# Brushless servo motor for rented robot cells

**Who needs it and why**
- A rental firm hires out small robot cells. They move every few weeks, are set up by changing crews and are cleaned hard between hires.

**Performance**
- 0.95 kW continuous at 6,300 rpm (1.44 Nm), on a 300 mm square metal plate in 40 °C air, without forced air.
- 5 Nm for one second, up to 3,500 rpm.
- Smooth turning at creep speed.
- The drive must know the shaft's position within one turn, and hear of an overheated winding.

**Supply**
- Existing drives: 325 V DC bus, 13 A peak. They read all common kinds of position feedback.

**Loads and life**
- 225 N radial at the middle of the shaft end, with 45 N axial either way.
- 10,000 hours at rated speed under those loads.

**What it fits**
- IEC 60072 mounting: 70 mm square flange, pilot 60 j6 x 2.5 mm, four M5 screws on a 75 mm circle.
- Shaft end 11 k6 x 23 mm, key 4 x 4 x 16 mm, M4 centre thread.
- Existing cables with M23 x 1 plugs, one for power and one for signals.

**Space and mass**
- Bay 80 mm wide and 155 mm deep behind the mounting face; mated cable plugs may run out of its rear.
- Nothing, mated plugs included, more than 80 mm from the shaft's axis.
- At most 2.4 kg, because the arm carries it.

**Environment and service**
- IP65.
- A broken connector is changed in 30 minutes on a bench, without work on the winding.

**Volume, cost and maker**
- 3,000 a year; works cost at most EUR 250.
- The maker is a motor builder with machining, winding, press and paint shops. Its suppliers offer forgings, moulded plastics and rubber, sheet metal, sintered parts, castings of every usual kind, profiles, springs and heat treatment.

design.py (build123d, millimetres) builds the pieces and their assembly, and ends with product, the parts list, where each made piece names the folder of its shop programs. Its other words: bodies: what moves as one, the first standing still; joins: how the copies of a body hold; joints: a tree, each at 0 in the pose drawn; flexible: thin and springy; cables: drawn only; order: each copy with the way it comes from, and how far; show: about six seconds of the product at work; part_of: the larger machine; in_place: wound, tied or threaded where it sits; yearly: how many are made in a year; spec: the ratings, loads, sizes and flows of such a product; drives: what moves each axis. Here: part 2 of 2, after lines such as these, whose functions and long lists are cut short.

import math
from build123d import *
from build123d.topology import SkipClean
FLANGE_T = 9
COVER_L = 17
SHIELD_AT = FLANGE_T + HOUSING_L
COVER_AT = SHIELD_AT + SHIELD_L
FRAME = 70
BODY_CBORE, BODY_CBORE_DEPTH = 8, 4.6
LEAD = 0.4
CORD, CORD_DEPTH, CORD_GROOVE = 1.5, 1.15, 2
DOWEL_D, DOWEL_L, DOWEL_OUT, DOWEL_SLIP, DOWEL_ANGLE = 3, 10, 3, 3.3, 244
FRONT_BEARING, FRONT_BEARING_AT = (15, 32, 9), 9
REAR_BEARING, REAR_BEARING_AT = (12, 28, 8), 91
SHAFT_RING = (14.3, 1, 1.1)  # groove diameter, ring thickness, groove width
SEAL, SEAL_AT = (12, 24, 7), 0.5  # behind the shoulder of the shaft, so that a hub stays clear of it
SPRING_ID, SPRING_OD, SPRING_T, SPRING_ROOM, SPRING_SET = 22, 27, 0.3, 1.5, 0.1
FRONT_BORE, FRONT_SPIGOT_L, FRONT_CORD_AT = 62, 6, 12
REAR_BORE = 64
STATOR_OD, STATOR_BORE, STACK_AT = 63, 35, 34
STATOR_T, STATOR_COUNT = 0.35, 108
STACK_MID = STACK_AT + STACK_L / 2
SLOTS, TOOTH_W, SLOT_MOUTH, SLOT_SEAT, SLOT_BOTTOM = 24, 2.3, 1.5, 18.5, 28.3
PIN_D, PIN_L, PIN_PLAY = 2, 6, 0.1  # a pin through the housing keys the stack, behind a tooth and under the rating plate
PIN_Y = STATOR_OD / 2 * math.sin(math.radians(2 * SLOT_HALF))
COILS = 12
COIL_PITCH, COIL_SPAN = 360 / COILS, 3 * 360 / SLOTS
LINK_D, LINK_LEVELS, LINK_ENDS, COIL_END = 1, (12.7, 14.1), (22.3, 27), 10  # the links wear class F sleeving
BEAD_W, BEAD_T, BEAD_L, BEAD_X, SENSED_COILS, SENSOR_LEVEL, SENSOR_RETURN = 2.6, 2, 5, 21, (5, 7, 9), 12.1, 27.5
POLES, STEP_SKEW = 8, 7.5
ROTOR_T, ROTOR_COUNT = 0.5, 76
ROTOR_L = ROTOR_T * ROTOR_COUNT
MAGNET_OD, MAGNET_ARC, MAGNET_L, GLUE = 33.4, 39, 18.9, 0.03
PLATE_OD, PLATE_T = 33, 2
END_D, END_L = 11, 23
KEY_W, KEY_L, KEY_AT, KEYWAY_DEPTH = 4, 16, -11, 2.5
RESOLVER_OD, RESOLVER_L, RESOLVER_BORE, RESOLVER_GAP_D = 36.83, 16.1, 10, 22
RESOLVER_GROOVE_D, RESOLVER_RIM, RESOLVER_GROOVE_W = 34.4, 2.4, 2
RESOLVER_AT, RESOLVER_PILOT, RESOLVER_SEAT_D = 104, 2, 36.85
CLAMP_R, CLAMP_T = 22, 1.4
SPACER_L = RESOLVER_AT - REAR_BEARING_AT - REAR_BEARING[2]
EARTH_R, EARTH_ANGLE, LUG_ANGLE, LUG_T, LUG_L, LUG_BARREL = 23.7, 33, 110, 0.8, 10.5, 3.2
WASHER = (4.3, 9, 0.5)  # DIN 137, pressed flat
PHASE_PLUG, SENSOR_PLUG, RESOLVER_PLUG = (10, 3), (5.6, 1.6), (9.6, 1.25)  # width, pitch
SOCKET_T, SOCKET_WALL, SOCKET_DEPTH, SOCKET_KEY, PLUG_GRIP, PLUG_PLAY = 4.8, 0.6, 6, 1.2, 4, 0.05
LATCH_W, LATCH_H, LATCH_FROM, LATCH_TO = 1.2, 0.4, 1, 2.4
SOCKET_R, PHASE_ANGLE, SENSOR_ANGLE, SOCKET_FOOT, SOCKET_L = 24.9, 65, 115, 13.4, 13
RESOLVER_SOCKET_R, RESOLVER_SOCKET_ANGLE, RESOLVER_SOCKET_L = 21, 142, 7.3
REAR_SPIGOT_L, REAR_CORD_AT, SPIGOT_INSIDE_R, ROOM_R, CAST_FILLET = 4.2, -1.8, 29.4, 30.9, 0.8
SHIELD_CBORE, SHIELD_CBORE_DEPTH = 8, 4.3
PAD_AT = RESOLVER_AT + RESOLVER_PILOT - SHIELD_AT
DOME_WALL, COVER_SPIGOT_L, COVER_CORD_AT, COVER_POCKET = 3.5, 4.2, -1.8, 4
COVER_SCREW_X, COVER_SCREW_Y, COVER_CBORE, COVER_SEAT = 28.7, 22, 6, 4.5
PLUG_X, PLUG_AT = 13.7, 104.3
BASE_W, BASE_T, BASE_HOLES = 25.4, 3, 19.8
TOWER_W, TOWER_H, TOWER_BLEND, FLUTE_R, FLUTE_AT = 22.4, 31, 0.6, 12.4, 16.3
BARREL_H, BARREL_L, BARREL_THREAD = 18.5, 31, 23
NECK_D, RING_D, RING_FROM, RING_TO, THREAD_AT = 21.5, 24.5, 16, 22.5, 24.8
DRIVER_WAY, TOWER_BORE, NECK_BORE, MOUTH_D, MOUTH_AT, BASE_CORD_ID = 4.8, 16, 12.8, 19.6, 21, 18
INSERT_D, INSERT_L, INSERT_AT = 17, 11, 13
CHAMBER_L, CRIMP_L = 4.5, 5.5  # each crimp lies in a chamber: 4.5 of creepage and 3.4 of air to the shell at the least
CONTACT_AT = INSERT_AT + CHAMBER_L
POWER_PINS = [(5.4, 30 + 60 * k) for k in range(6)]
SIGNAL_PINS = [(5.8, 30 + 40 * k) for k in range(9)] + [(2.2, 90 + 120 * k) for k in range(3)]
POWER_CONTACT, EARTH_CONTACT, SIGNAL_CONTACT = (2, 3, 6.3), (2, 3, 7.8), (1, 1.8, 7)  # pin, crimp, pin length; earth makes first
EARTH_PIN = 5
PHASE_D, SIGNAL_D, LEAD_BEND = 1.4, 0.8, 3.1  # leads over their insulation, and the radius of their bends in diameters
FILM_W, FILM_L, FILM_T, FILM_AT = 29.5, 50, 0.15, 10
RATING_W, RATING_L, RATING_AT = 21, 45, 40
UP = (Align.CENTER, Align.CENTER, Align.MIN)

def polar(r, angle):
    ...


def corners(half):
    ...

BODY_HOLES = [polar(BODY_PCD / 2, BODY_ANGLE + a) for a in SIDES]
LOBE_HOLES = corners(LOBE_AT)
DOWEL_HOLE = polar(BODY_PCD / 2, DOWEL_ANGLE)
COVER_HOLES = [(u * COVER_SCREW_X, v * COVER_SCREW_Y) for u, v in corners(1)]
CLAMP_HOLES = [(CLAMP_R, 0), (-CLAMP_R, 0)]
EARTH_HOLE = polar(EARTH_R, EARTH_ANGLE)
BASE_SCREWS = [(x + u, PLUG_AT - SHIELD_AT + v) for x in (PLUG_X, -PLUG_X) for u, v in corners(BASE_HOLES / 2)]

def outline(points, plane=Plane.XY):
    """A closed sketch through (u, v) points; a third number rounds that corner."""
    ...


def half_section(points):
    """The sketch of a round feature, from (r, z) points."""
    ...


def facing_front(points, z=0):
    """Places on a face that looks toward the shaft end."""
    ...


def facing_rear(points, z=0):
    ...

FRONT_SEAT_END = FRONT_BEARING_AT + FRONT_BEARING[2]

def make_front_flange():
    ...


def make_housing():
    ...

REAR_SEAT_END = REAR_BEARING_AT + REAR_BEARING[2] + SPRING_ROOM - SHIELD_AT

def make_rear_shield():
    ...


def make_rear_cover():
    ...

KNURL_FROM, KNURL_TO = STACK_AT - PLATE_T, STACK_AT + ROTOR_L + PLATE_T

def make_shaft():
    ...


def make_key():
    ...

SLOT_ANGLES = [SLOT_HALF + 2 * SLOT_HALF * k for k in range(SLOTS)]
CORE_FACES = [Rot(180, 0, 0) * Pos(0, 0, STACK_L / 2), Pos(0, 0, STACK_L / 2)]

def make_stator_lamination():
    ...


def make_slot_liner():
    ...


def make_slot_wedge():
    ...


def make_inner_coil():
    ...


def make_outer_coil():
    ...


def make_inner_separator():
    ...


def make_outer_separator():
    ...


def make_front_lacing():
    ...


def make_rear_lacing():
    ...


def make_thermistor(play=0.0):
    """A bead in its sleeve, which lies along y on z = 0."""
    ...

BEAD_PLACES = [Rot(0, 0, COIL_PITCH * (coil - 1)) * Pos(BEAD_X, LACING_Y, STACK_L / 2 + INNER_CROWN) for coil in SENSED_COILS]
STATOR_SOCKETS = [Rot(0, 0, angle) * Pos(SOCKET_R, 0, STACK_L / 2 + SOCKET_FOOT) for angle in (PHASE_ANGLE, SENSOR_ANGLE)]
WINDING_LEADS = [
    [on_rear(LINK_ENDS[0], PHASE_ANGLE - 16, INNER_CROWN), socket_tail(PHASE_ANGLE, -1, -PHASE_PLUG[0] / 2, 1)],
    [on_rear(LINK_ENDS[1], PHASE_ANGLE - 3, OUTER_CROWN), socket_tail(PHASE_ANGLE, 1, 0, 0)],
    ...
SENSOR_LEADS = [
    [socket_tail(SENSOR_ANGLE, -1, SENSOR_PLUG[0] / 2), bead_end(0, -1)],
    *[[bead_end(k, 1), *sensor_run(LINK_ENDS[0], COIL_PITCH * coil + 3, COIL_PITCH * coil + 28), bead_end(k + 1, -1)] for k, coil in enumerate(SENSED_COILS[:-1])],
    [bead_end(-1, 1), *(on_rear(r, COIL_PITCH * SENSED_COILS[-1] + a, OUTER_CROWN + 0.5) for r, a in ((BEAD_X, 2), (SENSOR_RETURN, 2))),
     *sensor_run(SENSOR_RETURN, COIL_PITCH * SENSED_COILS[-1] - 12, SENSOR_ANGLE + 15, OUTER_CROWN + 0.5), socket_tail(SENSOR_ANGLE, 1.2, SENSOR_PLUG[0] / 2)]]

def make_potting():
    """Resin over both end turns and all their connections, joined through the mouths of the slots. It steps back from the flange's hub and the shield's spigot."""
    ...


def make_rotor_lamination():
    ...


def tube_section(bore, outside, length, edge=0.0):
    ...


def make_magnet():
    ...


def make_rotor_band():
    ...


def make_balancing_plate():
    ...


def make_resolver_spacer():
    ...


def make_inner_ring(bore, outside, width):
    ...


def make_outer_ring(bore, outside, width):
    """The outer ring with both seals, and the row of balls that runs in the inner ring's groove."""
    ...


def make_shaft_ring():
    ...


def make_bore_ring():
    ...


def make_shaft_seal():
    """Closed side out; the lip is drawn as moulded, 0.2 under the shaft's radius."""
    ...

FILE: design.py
def make_wave_spring():
    """Three waves, 3 high when free; drawn a little into the bearing and the seat that it presses apart."""
    rise, r, steps = (SPRING_ROOM + 2 * SPRING_SET - SPRING_T) / 2, (SPRING_ID + SPRING_OD) / 4, 6
    with BuildPart() as half_wave:
        for k in range(steps + 1):
            with BuildSketch(Plane.XZ.rotated((0, 0, 60 * k / steps))):
                with Locations((r, rise * math.cos(math.pi * k / steps))):
                    Rectangle((SPRING_OD - SPRING_ID) / 2, SPRING_T)
        loft()
    with BuildPart() as spring:
        with PolarLocations(0, 3):
            add([half_wave.part, half_wave.part.mirror(Plane.XZ)])
    return spring.part


def make_o_ring(mean_d):
    with BuildPart() as ring:
        Torus(mean_d / 2, CORD / 2)
    return ring.part


RESOLVER_SOCKET = Rot(0, 0, RESOLVER_SOCKET_ANGLE) * Pos(RESOLVER_SOCKET_R, 0, RESOLVER_RIM + RESOLVER_GROOVE_W)


def make_resolver_stator():
    with BuildPart() as stator:
        revolve(tube_section(RESOLVER_GAP_D, RESOLVER_OD, RESOLVER_L, 0.2), Axis.Z)
        for z in (RESOLVER_RIM, RESOLVER_L - RESOLVER_RIM - RESOLVER_GROOVE_W):
            revolve(tube_section(RESOLVER_GROOVE_D, RESOLVER_OD + 1, RESOLVER_GROOVE_W).moved(Pos(0, 0, z)), Axis.Z, mode=Mode.SUBTRACT)
        revolve(tube_section(RESOLVER_GAP_D + 2, RESOLVER_OD - 4, 1).moved(Pos(0, 0, RESOLVER_L - 1)), Axis.Z, mode=Mode.SUBTRACT)
        with Locations(RESOLVER_SOCKET * Pos(-SOCKET_T / 2, 0, 0)):  # the seat of its socket
            Box(2, RESOLVER_PLUG[0] - 2 * SOCKET_WALL, RESOLVER_SOCKET_L, align=(Align.MAX, Align.CENTER, Align.MIN))
    return stator.part


def make_resolver_rotor():
    with BuildPart() as rotor:
        revolve(tube_section(RESOLVER_BORE, RESOLVER_GAP_D - 0.7, RESOLVER_L, 0.3), Axis.Z)
        for bore, z, length in ((19.5, 1, 2.5), (15, 4.5, 3), (19.5, 7.5, 3), (19.5, 13, 3.1)):
            revolve(tube_section(bore, RESOLVER_GAP_D, length).moved(Pos(0, 0, z)), Axis.Z, mode=Mode.SUBTRACT)
    return rotor.part


def make_resolver_clamp():
    """z = 0 bears on the resolver's rim; the foot stays 0.1 clear of the shield, so that the screw squeezes the rim."""
    with BuildPart() as clamp:
        Cylinder(4.65, CLAMP_T, align=UP)
        Cylinder(3, RESOLVER_RIM - RESOLVER_PILOT - 0.1, align=(Align.CENTER, Align.CENTER, Align.MAX))
        split(bisect_by=Plane.YZ.offset(3.1), keep=Keep.BOTTOM)
        Hole(1.6)
    return clamp.part


def make_earth_lug():
    with BuildPart() as lug:
        with BuildSketch():
            Circle(3.7)
            Rectangle(2.6, LUG_L - 3, align=(Align.CENTER, Align.MIN))
            Circle(2.15, mode=Mode.SUBTRACT)
        extrude(amount=LUG_T)
        with BuildSketch(Plane.XZ.offset(-LUG_L)):
            with Locations((0, LUG_BARREL / 2 + 0.1)):
                Circle(LUG_BARREL / 2)
        extrude(amount=4.5)
    return lug.part


def make_spring_washer():
    with BuildPart() as washer:
        revolve(tube_section(*WASHER), Axis.Z)
    return washer.part


def nose(width, play):
    """The section of a plug's nose, or of the room for it; one cut corner keys it."""
    x, y = SOCKET_T / 2 - SOCKET_WALL - play, width / 2 - SOCKET_WALL - play
    return [(x, y), (SOCKET_KEY - x, y), (-x, y - SOCKET_KEY), (-x, -y), (x, -y)]


def make_socket(width, length):
    """It stands on z = 0; a tongue in its outer wall catches the plug's barb. Its contacts aren't drawn."""
    with BuildPart() as socket:
        with BuildSketch():
            RectangleRounded(SOCKET_T, width, SOCKET_WALL)
        extrude(amount=length)
        extrude(outline(nose(width, 0), Plane.XY.offset(length)), SOCKET_DEPTH, dir=(0, 0, -1), mode=Mode.SUBTRACT)
        with Locations((SOCKET_T / 2, 0, length)):
            with GridLocations(0, LATCH_W + 1.8, 1, 2):
                Box(2 * SOCKET_WALL + 0.2, 0.4, 2 * SOCKET_DEPTH - 0.4, mode=Mode.SUBTRACT)
            with Locations((0, 0, -(LATCH_FROM + LATCH_TO) / 2)):
                Box(2 * SOCKET_WALL + 0.2, LATCH_W + 2 * PLUG_PLAY, LATCH_TO - LATCH_FROM + 2 * PLUG_PLAY, mode=Mode.SUBTRACT)
    return socket.part


def make_plug(width):
    """z = 0 bears on the socket's mouth; the leads leave its grip."""
    flank = nose(width, PLUG_PLAY)[0][0]
    with BuildPart() as plug:
        extrude(outline(nose(width, PLUG_PLAY)), SOCKET_DEPTH - 0.2, dir=(0, 0, -1))
        chamfer(plug.edges().group_by(Axis.Z)[0], LEAD)
        with BuildSketch():
            RectangleRounded(SOCKET_T, width, SOCKET_WALL)
        extrude(amount=PLUG_GRIP)
        extrude(outline([(flank, -LATCH_FROM), (flank + LATCH_H, -LATCH_FROM), (flank + LATCH_H, -LATCH_FROM - 0.3), (flank, -LATCH_TO)], Plane.XZ), LATCH_W / 2, both=True)
    return plug.part


def make_connector():
    """One die-cast shell. z = 0 is the underside of its base, and the barrel lies along y. Its corners are fluted, so that a straight driver reaches all four screws."""
    neck, ring, thread = NECK_D / 2, RING_D / 2, BARREL_THREAD / 2
    barrel_plane, barrel_axis = Plane.XY.offset(BARREL_H), Axis((0, 0, BARREL_H), (0, 1, 0))
    with BuildPart() as shell:
        with BuildSketch():
            RectangleRounded(BASE_W, BASE_W, (BASE_W - BASE_HOLES) / 2)
        extrude(amount=BASE_T)
        fillet(shell.edges().group_by(Axis.Z)[-1], 0.4)
        with BuildSketch(Plane.XY.offset(BASE_T)) as tower:
            Rectangle(TOWER_W, TOWER_W)
            with Locations(*corners(FLUTE_AT)):
                Circle(FLUTE_R, mode=Mode.SUBTRACT)
            fillet(tower.vertices(), 1.5)
        extrude(amount=TOWER_H - BASE_T)
        deck = shell.faces().filter_by(Plane.XY).sort_by(Axis.Z)[1]
        fillet([*deck.inner_wires()[0].edges(), *shell.edges().group_by(Axis.Z)[-1]], TOWER_BLEND)
        revolve(outline([(0, 0), (neck, 0), (neck, RING_FROM), (ring, RING_FROM, 0.4), (ring, RING_TO, 0.8), (thread - 0.8, RING_TO), (thread - 0.8, THREAD_AT - 0.8),
                         (thread, THREAD_AT), (thread, BARREL_L - 0.8), (thread - 0.8, BARREL_L), (0, BARREL_L)], barrel_plane), barrel_axis)
        revolve(outline([(0, 0), (NECK_BORE / 2, 0), (NECK_BORE / 2, INSERT_AT), (INSERT_D / 2, INSERT_AT), (INSERT_D / 2, MOUTH_AT), (MOUTH_D / 2, MOUTH_AT), (MOUTH_D / 2, BARREL_L), (0, BARREL_L)],
                        barrel_plane), barrel_axis, mode=Mode.SUBTRACT)
        Cylinder(TOWER_BORE / 2, TOWER_H - 2, align=UP, mode=Mode.SUBTRACT)
        revolve(tube_section(BASE_CORD_ID - 0.5, BASE_CORD_ID + 2 * CORD + 0.5, CORD_DEPTH), Axis.Z, mode=Mode.SUBTRACT)
        with Locations(*facing_rear(corners(BASE_HOLES / 2), BASE_T)):
            Hole(2.7 / 2, BASE_T)
            Cylinder(DRIVER_WAY / 2, TOWER_H, align=UP, mode=Mode.SUBTRACT)
        with Locations((0, BARREL_L - 4, BARREL_H + MOUTH_D / 2 - 0.3)):  # coding key
            Box(1.6, 7, 1.2)
    return shell.part


def make_insert(pins, contact):
    with BuildPart() as insert:
        Cylinder(INSERT_D / 2, INSERT_L, align=UP)
        chamfer(insert.edges().filter_by(GeomType.CIRCLE), 0.3)
        with Locations(*facing_front([polar(*pin) for pin in pins])):
            CounterBoreHole(contact[0] / 2, contact[1] / 2, CHAMBER_L + CRIMP_L, INSERT_L)
    return insert.part


def make_contact(pin, crimp, length):
    with BuildPart() as contact:
        revolve(half_section([(0, 0), (crimp / 2, 0), (crimp / 2, CRIMP_L), (pin / 2, CRIMP_L), (pin / 2, CRIMP_L + length, 0.4 * pin), (0, CRIMP_L + length)]), Axis.Z)
    return contact.part


def make_label(width, length):
    with BuildPart() as label:
        with BuildSketch():
            RectangleRounded(width, length, 1.5)
        extrude(amount=FILM_T)
    return label.part


def make_cap_screw(d, length):
    """ISO 4762."""
    head, socket = {2.5: (4.5, 2), 3: (5.5, 2.5), 4: (7, 3)}[d]
    with BuildPart() as screw:
        revolve(half_section([(0, -length), (0.38 * d, -length), (d / 2, 0.12 * d - length), (d / 2, 0), (head / 2, 0), (head / 2, 0.9 * d), (0.45 * head, d), (0, d)]), Axis.Z)
        with BuildSketch(Plane.XY.offset(d)):
            RegularPolygon(socket / 2, 6, major_radius=False)
        extrude(amount=-0.55 * d, mode=Mode.SUBTRACT)
    return screw.part


def make_pan_screw(length):
    """ISO 7045 M3."""
    with BuildPart() as screw:
        revolve(half_section([(0, -length), (1.14, -length), (1.5, 0.36 - length), (1.5, 0), (2.8, 0), (2.8, 2.4, 1.3), (0, 2.4)]), Axis.Z)
        with BuildSketch(Plane.XY.offset(2.4)):
            Rectangle(3, 0.7)
            Rectangle(0.7, 3)
        extrude(amount=-1.4, mode=Mode.SUBTRACT)
    return screw.part


def make_nut():
    """ISO 4035 M10 x 0.75."""
    with BuildPart() as nut:
        with BuildSketch():
            RegularPolygon(8, 6, major_radius=False)
        extrude(amount=5)
        revolve(half_section([(5, 0), (7.9, 0), (9.3, 1), (9.3, 4), (7.9, 5), (5, 5)]), Axis.Z, mode=Mode.INTERSECT)
    return nut.part


def make_dowel(d, length):
    """ISO 2338."""
    with BuildPart() as dowel:
        Cylinder(d / 2, length, align=UP)
        chamfer(dowel.edges().filter_by(GeomType.CIRCLE), 0.1 * d)
    return dowel.part


MOTOR = Location(Plane((0, 0, FRAME / 2), x_dir=(-1, 0, 0), z_dir=(0, 1, 0)))
HALF_SKEW = (-STEP_SKEW / 2, STEP_SKEW / 2)
POWER_X, SIGNAL_X = PLUG_X, -PLUG_X
BARREL_Y = FRAME / 2 + BARREL_H
PHASE_MOUTH, SENSOR_MOUTH = (Pos(0, 0, STACK_MID) * socket * Pos(0, 0, SOCKET_L) for socket in STATOR_SOCKETS)
RESOLVER_MOUTH = Pos(0, 0, RESOLVER_AT) * RESOLVER_SOCKET * Pos(0, 0, RESOLVER_SOCKET_L)


def at(station, xy=(0, 0), turn=0):
    return MOTOR * Pos(*xy, station) * Rot(0, 0, turn)


def on_top(x, station, height=0):
    return Pos(-x, station, FRAME + height)


def pin_xy(x, pin):
    u, v = polar(*pin)
    return x + u, BARREL_Y + v


if __name__ == "__main__":
    stator_lamination, rotor_lamination, liner, wedge = make_stator_lamination(), make_rotor_lamination(), make_slot_liner(), make_slot_wedge()
    outer_coil, inner_coil, magnet, plate = make_outer_coil(), make_inner_coil(), make_magnet(), make_balancing_plate()
    outer_separator, inner_separator, thermistor = make_outer_separator(), make_inner_separator(), make_thermistor()
    connector, base_o_ring = make_connector(), make_o_ring(BASE_CORD_ID + CORD)
    power_contact, signal_contact = make_contact(*POWER_CONTACT), make_contact(*SIGNAL_CONTACT)
    flange_screw, shield_screw, cover_screw, base_screw = make_cap_screw(4, 16), make_cap_screw(4, 35), make_cap_screw(3, 10), make_cap_screw(2.5, 6)
    clamp, clamp_screw, dowel = make_resolver_clamp(), make_pan_screw(10), make_dowel(DOWEL_D, DOWEL_L)
    assembly = Compound(children=[
        at(FLANGE_T) * make_housing(),  # Housing-1
        at(0) * make_front_flange(),  # Front flange-1
        at(SHIELD_AT) * make_rear_shield(),  # Rear shield-1
        at(COVER_AT) * make_rear_cover(),  # Rear cover-1
        *[at(z, DOWEL_HOLE) * dowel for z in (FLANGE_T - DOWEL_OUT, SHIELD_AT + DOWEL_OUT - DOWEL_L)],  # Dowel
        at(BODY_CBORE_DEPTH, BODY_HOLES[1]) * Rot(180, 0, 0) * flange_screw,  # Sealed flange screw-1
        *[at(BODY_CBORE_DEPTH, BODY_HOLES[k]) * Rot(180, 0, 0) * flange_screw for k in (0, 2, 3)],  # Flange screw
        *[at(COVER_AT - SHIELD_CBORE_DEPTH, xy) * shield_screw for xy in LOBE_HOLES],  # Shield screw
        *[at(COVER_AT + COVER_SEAT, xy) * cover_screw for xy in COVER_HOLES],  # Cover screw
        at(FRONT_CORD_AT) * make_o_ring(FRONT_BORE - CORD_DEPTH),  # Flange O-ring-1
        *[at(z) * make_o_ring(REAR_BORE - CORD_DEPTH) for z in (SHIELD_AT + REAR_CORD_AT, COVER_AT + COVER_CORD_AT)],  # Rear O-ring
        *[at(STACK_AT + k * STATOR_T) * stator_lamination for k in range(STATOR_COUNT)],  # Stator lamination
        at(STACK_MID, (FRAME / 2 - PIN_L, PIN_Y)) * Rot(0, 90, 0) * make_dowel(PIN_D, PIN_L),  # Stator pin-1
        *[at(STACK_MID, turn=a) * liner for a in SLOT_ANGLES],  # Slot liner
        *[at(STACK_MID, turn=a) * wedge for a in SLOT_ANGLES],  # Slot wedge
        *[at(STACK_MID, turn=COIL_PITCH * k) * outer_coil for k in range(0, COILS, 2)],  # Outer coil
        *[at(STACK_MID, turn=COIL_PITCH * k) * inner_coil for k in range(1, COILS, 2)],  # Inner coil
        *[at(STACK_MID, turn=COIL_PITCH * k) * face * outer_separator for face in CORE_FACES for k in range(0, COILS, 2)],  # Outer separator
        *[at(STACK_MID, turn=COIL_PITCH * k) * face * inner_separator for face in CORE_FACES for k in range(1, COILS, 2)],  # Inner separator
        *[at(STACK_MID) * place * thermistor for place in BEAD_PLACES],  # Thermistor
        at(STACK_MID) * CORE_FACES[0] * make_front_lacing(),  # Front lacing-1
        at(STACK_MID) * CORE_FACES[1] * make_rear_lacing(),  # Rear lacing-1
        at(STACK_MID) * STATOR_SOCKETS[0] * make_socket(PHASE_PLUG[0], SOCKET_L),  # Phase socket-1
        at(STACK_MID) * STATOR_SOCKETS[1] * make_socket(SENSOR_PLUG[0], SOCKET_L),  # Sensor socket-1
        at(STACK_MID) * make_potting(),  # Potting-1
        at(0) * make_shaft(),  # Shaft-1
        at(KEY_AT, (0, END_D / 2 - KEYWAY_DEPTH)) * make_key(),  # Key-1
        *[at(STACK_AT + k * ROTOR_T, turn=HALF_SKEW[2 * k // ROTOR_COUNT]) * rotor_lamination for k in range(ROTOR_COUNT)],  # Rotor lamination
        *[at(STACK_AT + (h + 0.5) * ROTOR_L / 2 - MAGNET_L / 2, turn=HALF_SKEW[h] + 360 / POLES * k) * magnet for h in (0, 1) for k in range(POLES)],  # Magnet
        at(STACK_AT) * make_rotor_band(),  # Rotor band-1
        *[at(z) * plate for z in (KNURL_FROM, KNURL_TO - PLATE_T)],  # Balancing plate
        at(FRONT_BEARING_AT) * make_inner_ring(*FRONT_BEARING),  # Front bearing inner ring-1
        at(FRONT_BEARING_AT) * make_outer_ring(*FRONT_BEARING),  # Front bearing outer ring-1
        at(REAR_BEARING_AT) * make_inner_ring(*REAR_BEARING),  # Rear bearing inner ring-1
        at(REAR_BEARING_AT) * make_outer_ring(*REAR_BEARING),  # Rear bearing outer ring-1
        at(FRONT_BEARING_AT - SHAFT_RING[1]) * make_shaft_ring(),  # Shaft retaining ring-1
        at(FRONT_SEAT_END) * make_bore_ring(),  # Bore retaining ring-1
        at(SEAL_AT) * make_shaft_seal(),  # Shaft seal-1
        at(SHIELD_AT + REAR_SEAT_END - SPRING_ROOM / 2) * make_wave_spring(),  # Wave spring-1
        at(RESOLVER_AT - SPACER_L) * make_resolver_spacer(),  # Resolver spacer-1
        at(RESOLVER_AT) * make_resolver_rotor(),  # Resolver rotor-1
        at(RESOLVER_AT) * make_resolver_stator(),  # Resolver stator-1
        at(RESOLVER_AT) * RESOLVER_SOCKET * make_socket(RESOLVER_PLUG[0], RESOLVER_SOCKET_L),  # Resolver socket-1
        at(RESOLVER_AT + RESOLVER_L) * make_nut(),  # Resolver nut-1
        *[at(RESOLVER_AT + RESOLVER_RIM, xy, 180 * k) * clamp for k, xy in enumerate(CLAMP_HOLES)],  # Resolver clamp
        *[at(RESOLVER_AT + RESOLVER_RIM + CLAMP_T, xy) * clamp_screw for xy in CLAMP_HOLES],  # Clamp screw
        at(SHIELD_AT + PAD_AT, EARTH_HOLE, LUG_ANGLE - 90) * make_earth_lug(),  # Earth lug-1
        at(SHIELD_AT + PAD_AT + LUG_T, EARTH_HOLE) * make_spring_washer(),  # Earth washer-1
        at(SHIELD_AT + PAD_AT + LUG_T + WASHER[2], EARTH_HOLE) * make_cap_screw(4, 8),  # Earth screw-1
        MOTOR * PHASE_MOUTH * make_plug(PHASE_PLUG[0]),  # Phase plug-1
        MOTOR * SENSOR_MOUTH * make_plug(SENSOR_PLUG[0]),  # Sensor plug-1
        MOTOR * RESOLVER_MOUTH * make_plug(RESOLVER_PLUG[0]),  # Resolver plug-1
        on_top(POWER_X, PLUG_AT) * connector,  # Power connector-1
        on_top(SIGNAL_X, PLUG_AT) * connector,  # Signal connector-1
        *[on_top(x, PLUG_AT, CORD_DEPTH / 2) * base_o_ring for x in (POWER_X, SIGNAL_X)],  # Connector O-ring
        *[on_top(x, SHIELD_AT + z, BASE_T) * base_screw for x, z in BASE_SCREWS],  # Connector screw
        at(PLUG_AT + INSERT_AT, (POWER_X, BARREL_Y)) * make_insert(POWER_PINS, POWER_CONTACT),  # Power insert-1
        at(PLUG_AT + INSERT_AT, (SIGNAL_X, BARREL_Y)) * make_insert(SIGNAL_PINS, SIGNAL_CONTACT),  # Signal insert-1
        *[at(PLUG_AT + CONTACT_AT, pin_xy(POWER_X, pin)) * power_contact for pin in POWER_PINS[:EARTH_PIN]],  # Power contact
        at(PLUG_AT + CONTACT_AT, pin_xy(POWER_X, POWER_PINS[EARTH_PIN])) * make_contact(*EARTH_CONTACT),  # Earth contact-1
        *[at(PLUG_AT + CONTACT_AT, pin_xy(SIGNAL_X, pin)) * signal_contact for pin in SIGNAL_PINS],  # Signal contact
        on_top(0, FILM_AT + FILM_L / 2) * make_label(FILM_W, FILM_L),  # Warning label-1
        at(RATING_AT + RATING_L / 2, (FRAME / 2, 0)) * Rot(0, 90, 0) * Rot(0, 0, 90) * make_label(RATING_W, RATING_L),  # Rating plate-1
    ])


# Electrics. The drive, with its fuses, stop circuit and current limit, stands in a cabinet and is left out.
# Power: three phases from the drive's 325 V DC bus, 3.2 A continuous, 11.5 A peak.
#   Power contacts 1, 2, 3 -> 0.5 mm2 leads -> phase plug and socket -> first coils of U, V, W -> links, four coils in series -> star point.
#   Earth contact -> 0.5 mm2 earth lead -> earth lug on bare metal of the rear shield. Power contacts 4 and 5 are for a brake, which isn't fitted.
#   0.49 N m/A hot, 5.3 ohms between lines cold; at 6,300 rpm and 1.44 N m it asks 220 V of the 230 V that the bus gives.
#   It then loses 140 W (copper 108, iron 19, seal and bearings 13): on a plate 300 square at 40 C, the housing reaches 120 C and the winding 140 C.
# Resolver: 5 V, 4 kHz, 40 mA from the drive. Excitation, sine and cosine: resolver socket and plug -> AWG 28 -> six signal contacts.
# Thermistors: one PTC of 150 C on a coil of each phase, in series -> sensor socket and plug -> AWG 28 -> two signal contacts.
#   The drive reads them and cuts the current; its own I2t limit ends a peak after one second, which heats the wire by 18 K.
SLEEVE = "#d9cfa8 plastic"
PHASE_RISERS, SENSOR_RISERS = (105.8, 105, 106.8), (107.5, 106)  # stations at which the leads stand in their ports
RESOLVER_RISER, RESOLVER_RISER_X, RESOLVER_RETURN = 107.3, -14.6, 6.2
LOOP_END, LOOP_LOW, LOOP_HIGH = 116.2, 18.6, 27.4  # the leads' slack lies in loops beside the resolver


def world(x, y, station):
    return Vector(-x, station, FRAME / 2 + y)


def cable(d, finish, way, origin=0):
    """A lead along straight runs between (x, y, station) corners, which are bent round."""
    points = [world(x, y, origin + z) for x, y, z in way]
    runs = [(b - a).normalized() for a, b in zip(points, points[1:])]
    through = [(points[0], runs[0])]
    for corner, before, after in zip(points[1:], runs, runs[1:]):
        setback = LEAD_BEND * d * math.tan(math.radians(before.get_angle(after)) / 2)
        through += [(corner - before * setback, before), (corner + after * setback, after)]
    through.append((points[-1], runs[-1]))
    return {"d": d, "finish": finish, "through": [["frame", [round(v, 2) for v in p], [round(v, 3) for v in way]] for p, way in through]}


def pole(mouth, along, across=0):
    """Where a lead leaves its plug."""
    return tuple((mouth * Pos(across, along, PLUG_GRIP)).position)


def to_contact(x, pin, station):
    """From the port, up the connector and through its neck to the contact."""
    px, py = pin_xy(x, pin)
    return [(px, py, station), (px, py, PLUG_AT + CONTACT_AT)]


def phase_lead(k, finish):
    x, y, station = pole(PHASE_MOUTH, (k - 1) * PHASE_PLUG[1])
    loop = [(x, y, station + 1.6), (x, LOOP_LOW, LOOP_END - 6.1), (x, LOOP_LOW, LOOP_END), (x, LOOP_HIGH, LOOP_END), (x, LOOP_HIGH, PHASE_RISERS[k])]
    return cable(PHASE_D, finish, [(x, y, station), *loop, (x, FRAME / 2, PHASE_RISERS[k]), *to_contact(POWER_X, POWER_PINS[k], PHASE_RISERS[k] - 2)])


def sensor_lead(k, pin):
    x, y, station = pole(SENSOR_MOUTH, (k - 0.5) * SENSOR_PLUG[1])
    loop = [(x, y, LOOP_END), (x, y + 5.2, LOOP_END), (x, y + 5.2, SENSOR_RISERS[k])]
    return cable(SIGNAL_D, "orange plastic", [(x, y, station), *loop, (x, FRAME / 2, SENSOR_RISERS[k]), *to_contact(SIGNAL_X, SIGNAL_PINS[pin], SENSOR_RISERS[k])])


def resolver_lead(k, finish, pin):
    along, riser = (k - 2.5) * RESOLVER_PLUG[1], RESOLVER_RISER - k * RESOLVER_PLUG[1]
    (x, y, station), (bx, by, _) = pole(RESOLVER_MOUTH, along), pole(RESOLVER_MOUTH, along, RESOLVER_RETURN)
    loop = [(x, y, station + 5), (bx, by, station + 5), (bx, by, riser), (RESOLVER_RISER_X, 25, riser)]
    return cable(SIGNAL_D, finish, [(x, y, station), *loop, (RESOLVER_RISER_X, FRAME / 2, riser), *to_contact(SIGNAL_X, SIGNAL_PINS[pin], riser)])


LUG_END, LUG_OUT = (Vector(*EARTH_HOLE, SHIELD_AT + PAD_AT + LUG_BARREL / 2 + 0.1) + Vector(*polar(LUG_L + k, LUG_ANGLE)) for k in (0, 3))
CABLES = [
    *[cable(LINK_D, SLEEVE, way, STACK_MID) for way in WINDING_LEADS],
    *[cable(SIGNAL_D, "orange plastic", way, STACK_MID) for way in SENSOR_LEADS],
    *[phase_lead(k, finish) for k, finish in enumerate(("red plastic", "white plastic", "blue plastic"))],
    cable(PHASE_D, "green plastic", [tuple(LUG_END), tuple(LUG_OUT), (LUG_OUT.X, FRAME / 2, PLUG_AT + 2), *to_contact(POWER_X, POWER_PINS[EARTH_PIN], PLUG_AT + 3)]),
    *[sensor_lead(k, pin) for k, pin in enumerate((8, 0))],
    *[resolver_lead(k, finish, pin) for k, (finish, pin) in enumerate((("red plastic", 6), ("black plastic", 5), ("yellow plastic", 4), ("blue plastic", 9), ("white plastic", 3), ("brown plastic", 2)))],
]

FROM_FRONT, FROM_REAR, FROM_ABOVE = [0, -1, 0], [0, 1, 0], [0, 0, 1]
BLACK = "#18181b paint"


def copies(name, count, first=1):
    return [f"{name}-{k}" for k in range(first, first + count)]


def put(names, way, travel):
    return {"put": [names] if isinstance(names, str) else names, "from": way, "travel": travel}


def stacked(names, how):
    return [[b, a, how] for a, b in zip(names, names[1:])]


STATOR_SHEETS, ROTOR_SHEETS = copies("Stator lamination", STATOR_COUNT), copies("Rotor lamination", ROTOR_COUNT)
HALF_CORES = (ROTOR_SHEETS[:ROTOR_COUNT // 2], ROTOR_SHEETS[ROTOR_COUNT // 2:])
MAGNETS = copies("Magnet", 2 * POLES)
WINDING = [f"{'Inner' if k % 2 else 'Outer'} coil-{k // 2 + 1}" for k in range(COILS)]
FRONT_BEARING_RINGS, REAR_BEARING_RINGS = ([f"{end} bearing {ring} ring-1" for ring in ("inner", "outer")] for end in ("Front", "Rear"))
SEPARATORS = [copies(f"{tier} separator", COILS) for tier in ("Outer", "Inner")]
THERMISTORS, LACINGS, POTTED_SOCKETS = copies("Thermistor", len(SENSED_COILS)), ["Front lacing-1", "Rear lacing-1"], ["Phase socket-1", "Sensor socket-1"]
CONTACTS = {"Power": [*copies("Power contact", EARTH_PIN), "Earth contact-1"], "Signal": copies("Signal contact", len(SIGNAL_PINS))}
MAGNET_WIRE = "enamelled copper winding wire 0.53 mm, grade 2, class 200, 57 turns"
PAPER = {"material": "PET", "finish": "#efe8d2 plastic", "flexible": True}  # the film is faced with aramid paper, for class F
LACING = {"material": "polyester", "finish": "white plastic", "grams": 0.2}
PLUG = {"material": "PA6 V0", "finish": "#e4dfd0 plastic"}
RESOLVER = "size 15 brushless resolver 36.83 x 16.1, bore 10, two poles, 5 V 4 kHz 40 mA, with a keyed socket of 6 poles"

product = {
    "name": "Brushless servo motor, 70 mm frame, 0.95 kW",
    "yearly": 3000,
    "pieces": {
        "Housing": {"folder": "housing", "material": "aluminium 6063-T6", "finish": BLACK},
        "Front flange": {"folder": "front_flange", "material": "aluminium A356", "finish": "aluminium"},
        "Rear shield": {"folder": "rear_shield", "material": "aluminium A380", "finish": BLACK},
        "Rear cover": {"folder": "rear_cover", "material": "aluminium A380", "finish": BLACK},
        "Shaft": {"folder": "shaft", "material": "steel C45", "finish": "steel"},
        "Stator lamination": {"folder": "stator_lamination", "material": "electrical steel M270-35A", "finish": "steel"},
        "Rotor lamination": {"folder": "rotor_lamination", "material": "electrical steel M400-50A", "finish": "steel"},
        "Slot liner": {"folder": "slot_liner", **PAPER},
        "Slot wedge": {"folder": "slot_wedge", **PAPER},
        "Outer separator": {"folder": "outer_separator", **PAPER},
        "Inner separator": {"folder": "inner_separator", **PAPER},
        "Balancing plate": {"folder": "balancing_plate", "material": "aluminium 5052-H32", "finish": "aluminium"},
        "Resolver spacer": {"folder": "resolver_spacer", "material": "stainless steel 303", "finish": "stainless steel"},
        # Wire, resin and tape are bought; the maker winds, pours and bands them. A coil's 57 turns are one solid
        "Outer coil": {"bought": MAGNET_WIRE + ", outer tier", "material": "copper", "finish": "copper", "grams": 17.5},
        "Inner coil": {"bought": MAGNET_WIRE + ", inner tier", "material": "copper", "finish": "copper", "grams": 16},
        "Potting": {"bought": "two-part epoxy potting resin, class F", "material": "epoxy", "finish": "clear", "grams": 70},
        "Front lacing": {"bought": "polyester lacing tape 1.2 x 0.2, class F, 500 long", **LACING},
        "Rear lacing": {"bought": "polyester lacing tape 1.2 x 0.2, class F, 500 long", **LACING},
        "Thermistor": {"bought": "PTC thermistor 150 C, DIN 44082, sleeved bead with reinforced insulation", "material": "ceramic", "finish": "blue plastic", "grams": 0.1},
        "Magnet": {"bought": "sintered Sm2Co17 arc segment R14 x R16.7 x 18.9, 39 degrees, 1.05 T", "material": "samarium-cobalt", "finish": "nickel", "grams": 4.4},
        "Rotor band": {"bought": "resin-impregnated glass banding tape, wound 0.3 thick", "material": "glass fibre", "finish": "clear", "grams": 2.3},
        "Key": {"bought": "parallel key DIN 6885 A 4x4x16", "material": "steel C45", "finish": "steel", "grams": 1.9},
        # Both bearings are sealed, with C3 clearance and grease for 150 C
        "Front bearing inner ring": {"bought": "BEARING 6002"},
        "Front bearing outer ring": {"bought": "BEARING 6002"},
        "Rear bearing inner ring": {"bought": "BEARING 6001"},
        "Rear bearing outer ring": {"bought": "BEARING 6001"},
        "Shaft retaining ring": {"bought": "circlip DIN 471 15x1", "material": "spring steel", "finish": "blackened steel", "grams": 0.7, "flexible": True},

        "Bore retaining ring": {"bought": "circlip DIN 472 32x1.2", "material": "spring steel", "finish": "blackened steel", "grams": 2.3, "flexible": True},
        "Wave spring": {"bought": "wave spring washer 22 x 27 x 0.3, free height 3, 50 N at 1.5", "material": "spring steel", "finish": "blackened steel", "grams": 0.5, "flexible": True},
        "Shaft seal": {"bought": "radial shaft seal DIN 3760 AS 12x24x7 FKM", "material": "rubber FKM", "finish": "#1d1a19 rubber", "grams": 3.5},
        "Flange O-ring": {"bought": "ORING 59x1.5", "material": "rubber FKM"},
        "Rear O-ring": {"bought": "ORING 61x1.5", "material": "rubber FKM"},
        "Connector O-ring": {"bought": "ORING 18x1.5", "material": "rubber FKM"},
        "Resolver stator": {"bought": RESOLVER, "material": "steel", "finish": "steel", "grams": 65},
        "Resolver rotor": {"bought": RESOLVER, "material": "steel", "finish": "steel", "grams": 25},
        "Resolver socket": {"bought": RESOLVER, **PLUG, "grams": 0.3},
        "Resolver clamp": {"bought": "servo mount clamp for M3", "material": "stainless steel 303", "finish": "stainless steel", "grams": 0.8},
        # The nut and all screws but the earth screw are set with thread locker; the earth screw has its spring washer
        "Resolver nut": {"bought": "ISO4035 M10x0.75"},
        "Clamp screw": {"bought": "ISO7045 M3x10"},
        "Earth lug": {"bought": "crimp ring terminal M4, 0.5 to 1 mm2", "material": "copper", "finish": "tin", "grams": 0.6},
        "Earth washer": {"bought": "DIN137 M4"},
        "Earth screw": {"bought": "ISO4762 M4x8"},
        "Dowel": {"bought": "ISO2338 3x10"},
        "Stator pin": {"bought": "ISO2338 2x6"},
        "Flange screw": {"bought": "ISO4762 M4x16", "finish": "zinc steel"},
        "Sealed flange screw": {"bought": "ISO4762 M4x16", "finish": "#d8281c paint"},  # a flange screw whose head gets sealing paint once it is tight
        "Shield screw": {"bought": "ISO4762 M4x35", "finish": "zinc steel"},
        "Cover screw": {"bought": "ISO4762 M3x10", "finish": "blackened steel"},
        "Connector screw": {"bought": "ISO4762 M2.5x6", "finish": "blackened steel"},
        "Phase socket": {"bought": "keyed latching socket, 3 poles, pitch 3, 600 V 13 A, 150 C", **PLUG, "grams": 1.2},
        "Phase plug": {"bought": "keyed latching plug, 3 poles, pitch 3, 600 V 13 A, 150 C", **PLUG, "grams": 0.8},
        "Sensor socket": {"bought": "keyed latching socket, 2 poles, pitch 1.6, 150 C", **PLUG, "grams": 0.5},
        "Sensor plug": {"bought": "keyed latching plug, 2 poles, pitch 1.6, 150 C", **PLUG, "grams": 0.3},
        "Resolver plug": {"bought": "keyed latching plug, 6 poles, pitch 1.25, 150 C", **PLUG, "grams": 0.5},
        "Power connector": {"bought": "angled M23 flange receptacle for power, 630 V 20 A, IP67", "material": "zinc", "finish": BLACK, "grams": 63},
        "Signal connector": {"bought": "angled M23 flange receptacle for signals, IP67", "material": "zinc", "finish": BLACK, "grams": 63},
        "Power insert": {"bought": "M23 contact insert, 5 + PE, 630 V", "material": "PA6-GF30 V0", "finish": "black plastic", "grams": 3},
        "Signal insert": {"bought": "M23 contact insert, 12 poles, 160 V", "material": "PA6-GF30 V0", "finish": "black plastic", "grams": 3},
        "Power contact": {"bought": "crimp contact pin 2 mm, 20 A, gold plated", "material": "brass", "finish": "gold", "grams": 0.5},
        "Earth contact": {"bought": "leading crimp contact pin 2 mm, 20 A, gold plated", "material": "brass", "finish": "gold", "grams": 0.5},
        "Signal contact": {"bought": "crimp contact pin 1 mm, 7 A, gold plated", "material": "brass", "finish": "gold", "grams": 0.2},
        "Warning label": {"bought": "self-adhesive polyester label 29.5 x 50", "material": "PET", "finish": "#232327 plastic", "grams": 0.3},
        "Rating plate": {"bought": "self-adhesive polyester label 21 x 45", "material": "PET", "finish": "#b9bbbe plastic", "grams": 0.2},
    },
    "bodies": {
        "frame": ["Housing-1"],
        "rotor": ["Shaft-1", "Key-1", *ROTOR_SHEETS, *MAGNETS, "Rotor band-1", *copies("Balancing plate", 2), FRONT_BEARING_RINGS[0], REAR_BEARING_RINGS[0],
                  "Shaft retaining ring-1", "Resolver spacer-1", "Resolver rotor-1", "Resolver nut-1"],
    },
    "joins": [
        *stacked(STATOR_SHEETS, "weld"),  # six laser seams along the notches
        *[[sheet, "Housing-1", "press"] for sheet in STATOR_SHEETS],  # the housing is shrunk on at 180 C
        ["Stator pin-1", "Housing-1", "press"],  # m6 in H7, set with sealing compound
        *[[name, "Potting-1", "glue"] for name in (*copies("Slot liner", SLOTS), *copies("Slot wedge", SLOTS), *SEPARATORS[0], *SEPARATORS[1], *LACINGS, *THERMISTORS, *POTTED_SOCKETS, "Housing-1")],
        *[[coil, f"Slot liner-{2 * k + 2}", "glue"] for k, coil in enumerate(WINDING)],  # the resin bonds each coil in both its slots and at both ends
        *stacked(HALF_CORES[0], "glue"), *stacked(HALF_CORES[1], "glue"),  # bonding varnish
        *[[name, "Shaft-1", "press"] for name in (*ROTOR_SHEETS, *copies("Balancing plate", 2))],  # on the knurl
        *[[magnet, f"Balancing plate-{k // POLES + 1}", "glue"] for k, magnet in enumerate(MAGNETS)],
        *[["Rotor band-1", magnet, "glue"] for magnet in MAGNETS],
        *[[name, "Shaft-1", "press"] for name in (FRONT_BEARING_RINGS[0], REAR_BEARING_RINGS[0], "Key-1")],
        ["Shaft retaining ring-1", "Shaft-1", "snap"],
        ["Bore retaining ring-1", "Front flange-1", "snap"],
        ["Shaft seal-1", "Front flange-1", "press"],
        *[[dowel, "Housing-1", "press"] for dowel in copies("Dowel", 2)],  # m6 in H7, and shut in between two blind holes
        *[[f"{kind} insert-1", f"{kind} connector-1", "press"] for kind in ("Power", "Signal")],  # inserts and contacts latch in
        *[[contact, f"{kind} insert-1", "press"] for kind, contacts in CONTACTS.items() for contact in contacts],
        *[[f"{kind} plug-1", f"{kind} socket-1", "snap"] for kind in ("Phase", "Sensor", "Resolver")],
        *[[label, "Housing-1", "glue"] for label in ("Warning label-1", "Rating plate-1")],
    ],
    "joints": [{"name": "shaft", "type": "hinge", "on": "frame", "moves": "rotor", "at": [0, 0, FRAME / 2], "axis": [0, 1, 0]}],
    "drives": [{"joint": "shaft", "by": ["Stator lamination-1", "Magnet-1"], "rated": 1.44, "peak": 5, "speed": 6300 * 6, "brake": False}],
    "cables": CABLES,
    "order": [
        {"group": "stator", "steps": [
            {"put": STATOR_SHEETS[:1]},
            *[put(sheet, FROM_REAR, 5) for sheet in STATOR_SHEETS[1:]],
            put(copies("Slot liner", SLOTS), FROM_REAR, 45),
            put(copies("Slot wedge", SLOTS), FROM_FRONT, 45),  # the inserter draws each wedge in together with its coil
            {"put": WINDING[0::2], "in_place": "wound"},
            {"put": WINDING[1::2], "in_place": "wound"},
            *[put(papers[first + k:first + COILS // 2:2], way, 15) for papers in SEPARATORS for first, way in ((0, FROM_FRONT), (COILS // 2, FROM_REAR)) for k in (0, 1)],
            put(THERMISTORS, FROM_REAR, 10),
            {"put": LACINGS, "in_place": "tied"}]},  # once links, star point and sensors are joined
        *[{"group": f"half core {h + 1}", "steps": [{"put": half[:1]}, *[put(sheet, FROM_REAR, 5) for sheet in half[1:]]]} for h, half in enumerate(HALF_CORES)],
        {"group": "front end", "steps": [
            {"put": ["Front flange-1"]},
            put(FRONT_BEARING_RINGS, FROM_REAR, 15),
            put("Bore retaining ring-1", FROM_REAR, 8),
            put("Flange O-ring-1", FROM_REAR, 12)]},
        {"group": "rotor", "steps": [
            {"put": ["Shaft-1"]},
            put("Balancing plate-1", FROM_REAR, 100),
            put("@half core 1", FROM_REAR, 100),
            put(MAGNETS[:POLES], FROM_REAR, 100),
            put("@half core 2", FROM_REAR, 80),
            put(MAGNETS[POLES:], FROM_REAR, 80),
            put("Balancing plate-2", FROM_REAR, 60),
            {"put": ["Rotor band-1"], "in_place": "wound"},
            put(REAR_BEARING_RINGS, FROM_REAR, 40),
            put("@front end", FROM_FRONT, 50),
            put("Shaft retaining ring-1", FROM_FRONT, 35),
            put("Shaft seal-1", FROM_FRONT, 32)]},  # over a sleeve that covers keyway and shoulder
        {"group": "rear end", "steps": [{"put": ["Rear shield-1"]}, put("Rear O-ring-1", FROM_FRONT, 6), put("Wave spring-1", FROM_FRONT, 18)]},
        *[{"group": f"{kind.lower()} insert", "steps": [  # the contacts come crimped on their leads, and go in from the leads' side
            {"put": [f"{kind} insert-1"]},
            put(contacts, FROM_FRONT, 25)]} for kind, contacts in CONTACTS.items()],
        *[{"group": f"{kind.lower()} connector", "steps": [  # wired on the bench: the leads hang out of the base, and end in their plugs and the earth lug
            {"put": [f"{kind} connector-1"]},
            put(f"@{kind.lower()} insert", FROM_REAR, 25),
            put(f"Connector O-ring-{k + 1}", [0, 0, -1], 5)]} for k, kind in enumerate(CONTACTS)],
        {"group": "cover", "steps": [{"put": ["Rear cover-1"]}, put("Rear O-ring-2", FROM_FRONT, 6)]},
        {"put": ["Housing-1"]},
        put("@stator", FROM_REAR, 70),
        put("Stator pin-1", [-1, 0, 0], 10),
        put(POTTED_SOCKETS, FROM_REAR, 20),  # joined to their leads, and held in place by the potting tool
        {"put": ["Potting-1"], "in_place": "poured"},  # under vacuum, round a mandrel in the bore, so that it fills the slots too
        put("Dowel-1", FROM_FRONT, 10),
        put("Dowel-2", FROM_REAR, 10),
        put("@rear end", FROM_REAR, 20),  # its windows pass over the two sockets
        put(copies("Shield screw", 4), FROM_REAR, 42),
        put("@rotor", FROM_FRONT, 120),
        put(["Sealed flange screw-1", *copies("Flange screw", 3)], FROM_FRONT, 25),
        put("@power connector", FROM_ABOVE, 12),  # plugs and lug go down through the ports
        put("@signal connector", FROM_ABOVE, 12),
        put(copies("Connector screw", len(BASE_SCREWS)), FROM_ABOVE, 38),
        put(["Phase plug-1", "Sensor plug-1"], FROM_REAR, 30),
        put("Earth lug-1", FROM_REAR, 20),
        put("Earth washer-1", FROM_REAR, 20),
        put("Earth screw-1", FROM_REAR, 25),
        put("Resolver spacer-1", FROM_REAR, 30),
        put(["Resolver rotor-1", "Resolver stator-1", "Resolver socket-1"], FROM_REAR, 25),
        put("Resolver nut-1", FROM_REAR, 10),
        {"put": ["Resolver clamp-1"], "path": [[-2, 0, 0], [0, 20, 0]]},
        {"put": ["Resolver clamp-2"], "path": [[2, 0, 0], [0, 20, 0]]},
        put(copies("Clamp screw", 2), FROM_REAR, 25),
        put("Resolver plug-1", FROM_REAR, 15),
        put("@cover", FROM_REAR, 15),  # after the resolver is turned to its zero under the slackened clamps
        put(copies("Cover screw", 4), FROM_REAR, 20),
        put("Key-1", FROM_ABOVE, 8),
        put("Warning label-1", FROM_ABOVE, 5),
        put("Rating plate-1", [-1, 0, 0], 5),
    ],
    "show": [
        {"move": {"shaft": 90}, "seconds": 0.8},
        {"move": {"shaft": -90}, "seconds": 1.2},
        {"move": {"shaft": 180}, "seconds": 1.2},
        {"move": {"shaft": 1080}, "seconds": 2.8, "steady": True},
    ],
    "part_of": "robot or machine axis",
    "spec": {
        "grams": 2000, "size": [FRAME, END_L + COVER_AT + COVER_L, FRAME + TOWER_H], "volts": 325, "watts": 950, "ip": 65,
        "mates": [["Front flange-1", "PCD 75"], ["Shaft-1", "M4"]],
        "loads": [{"on": "Shaft-1", "newtons": 225, "way": [0, 0, -1], "at": [0, -END_L / 2, FRAME / 2]}, {"joint": "shaft", "newton_metres": 5}],
    },
}
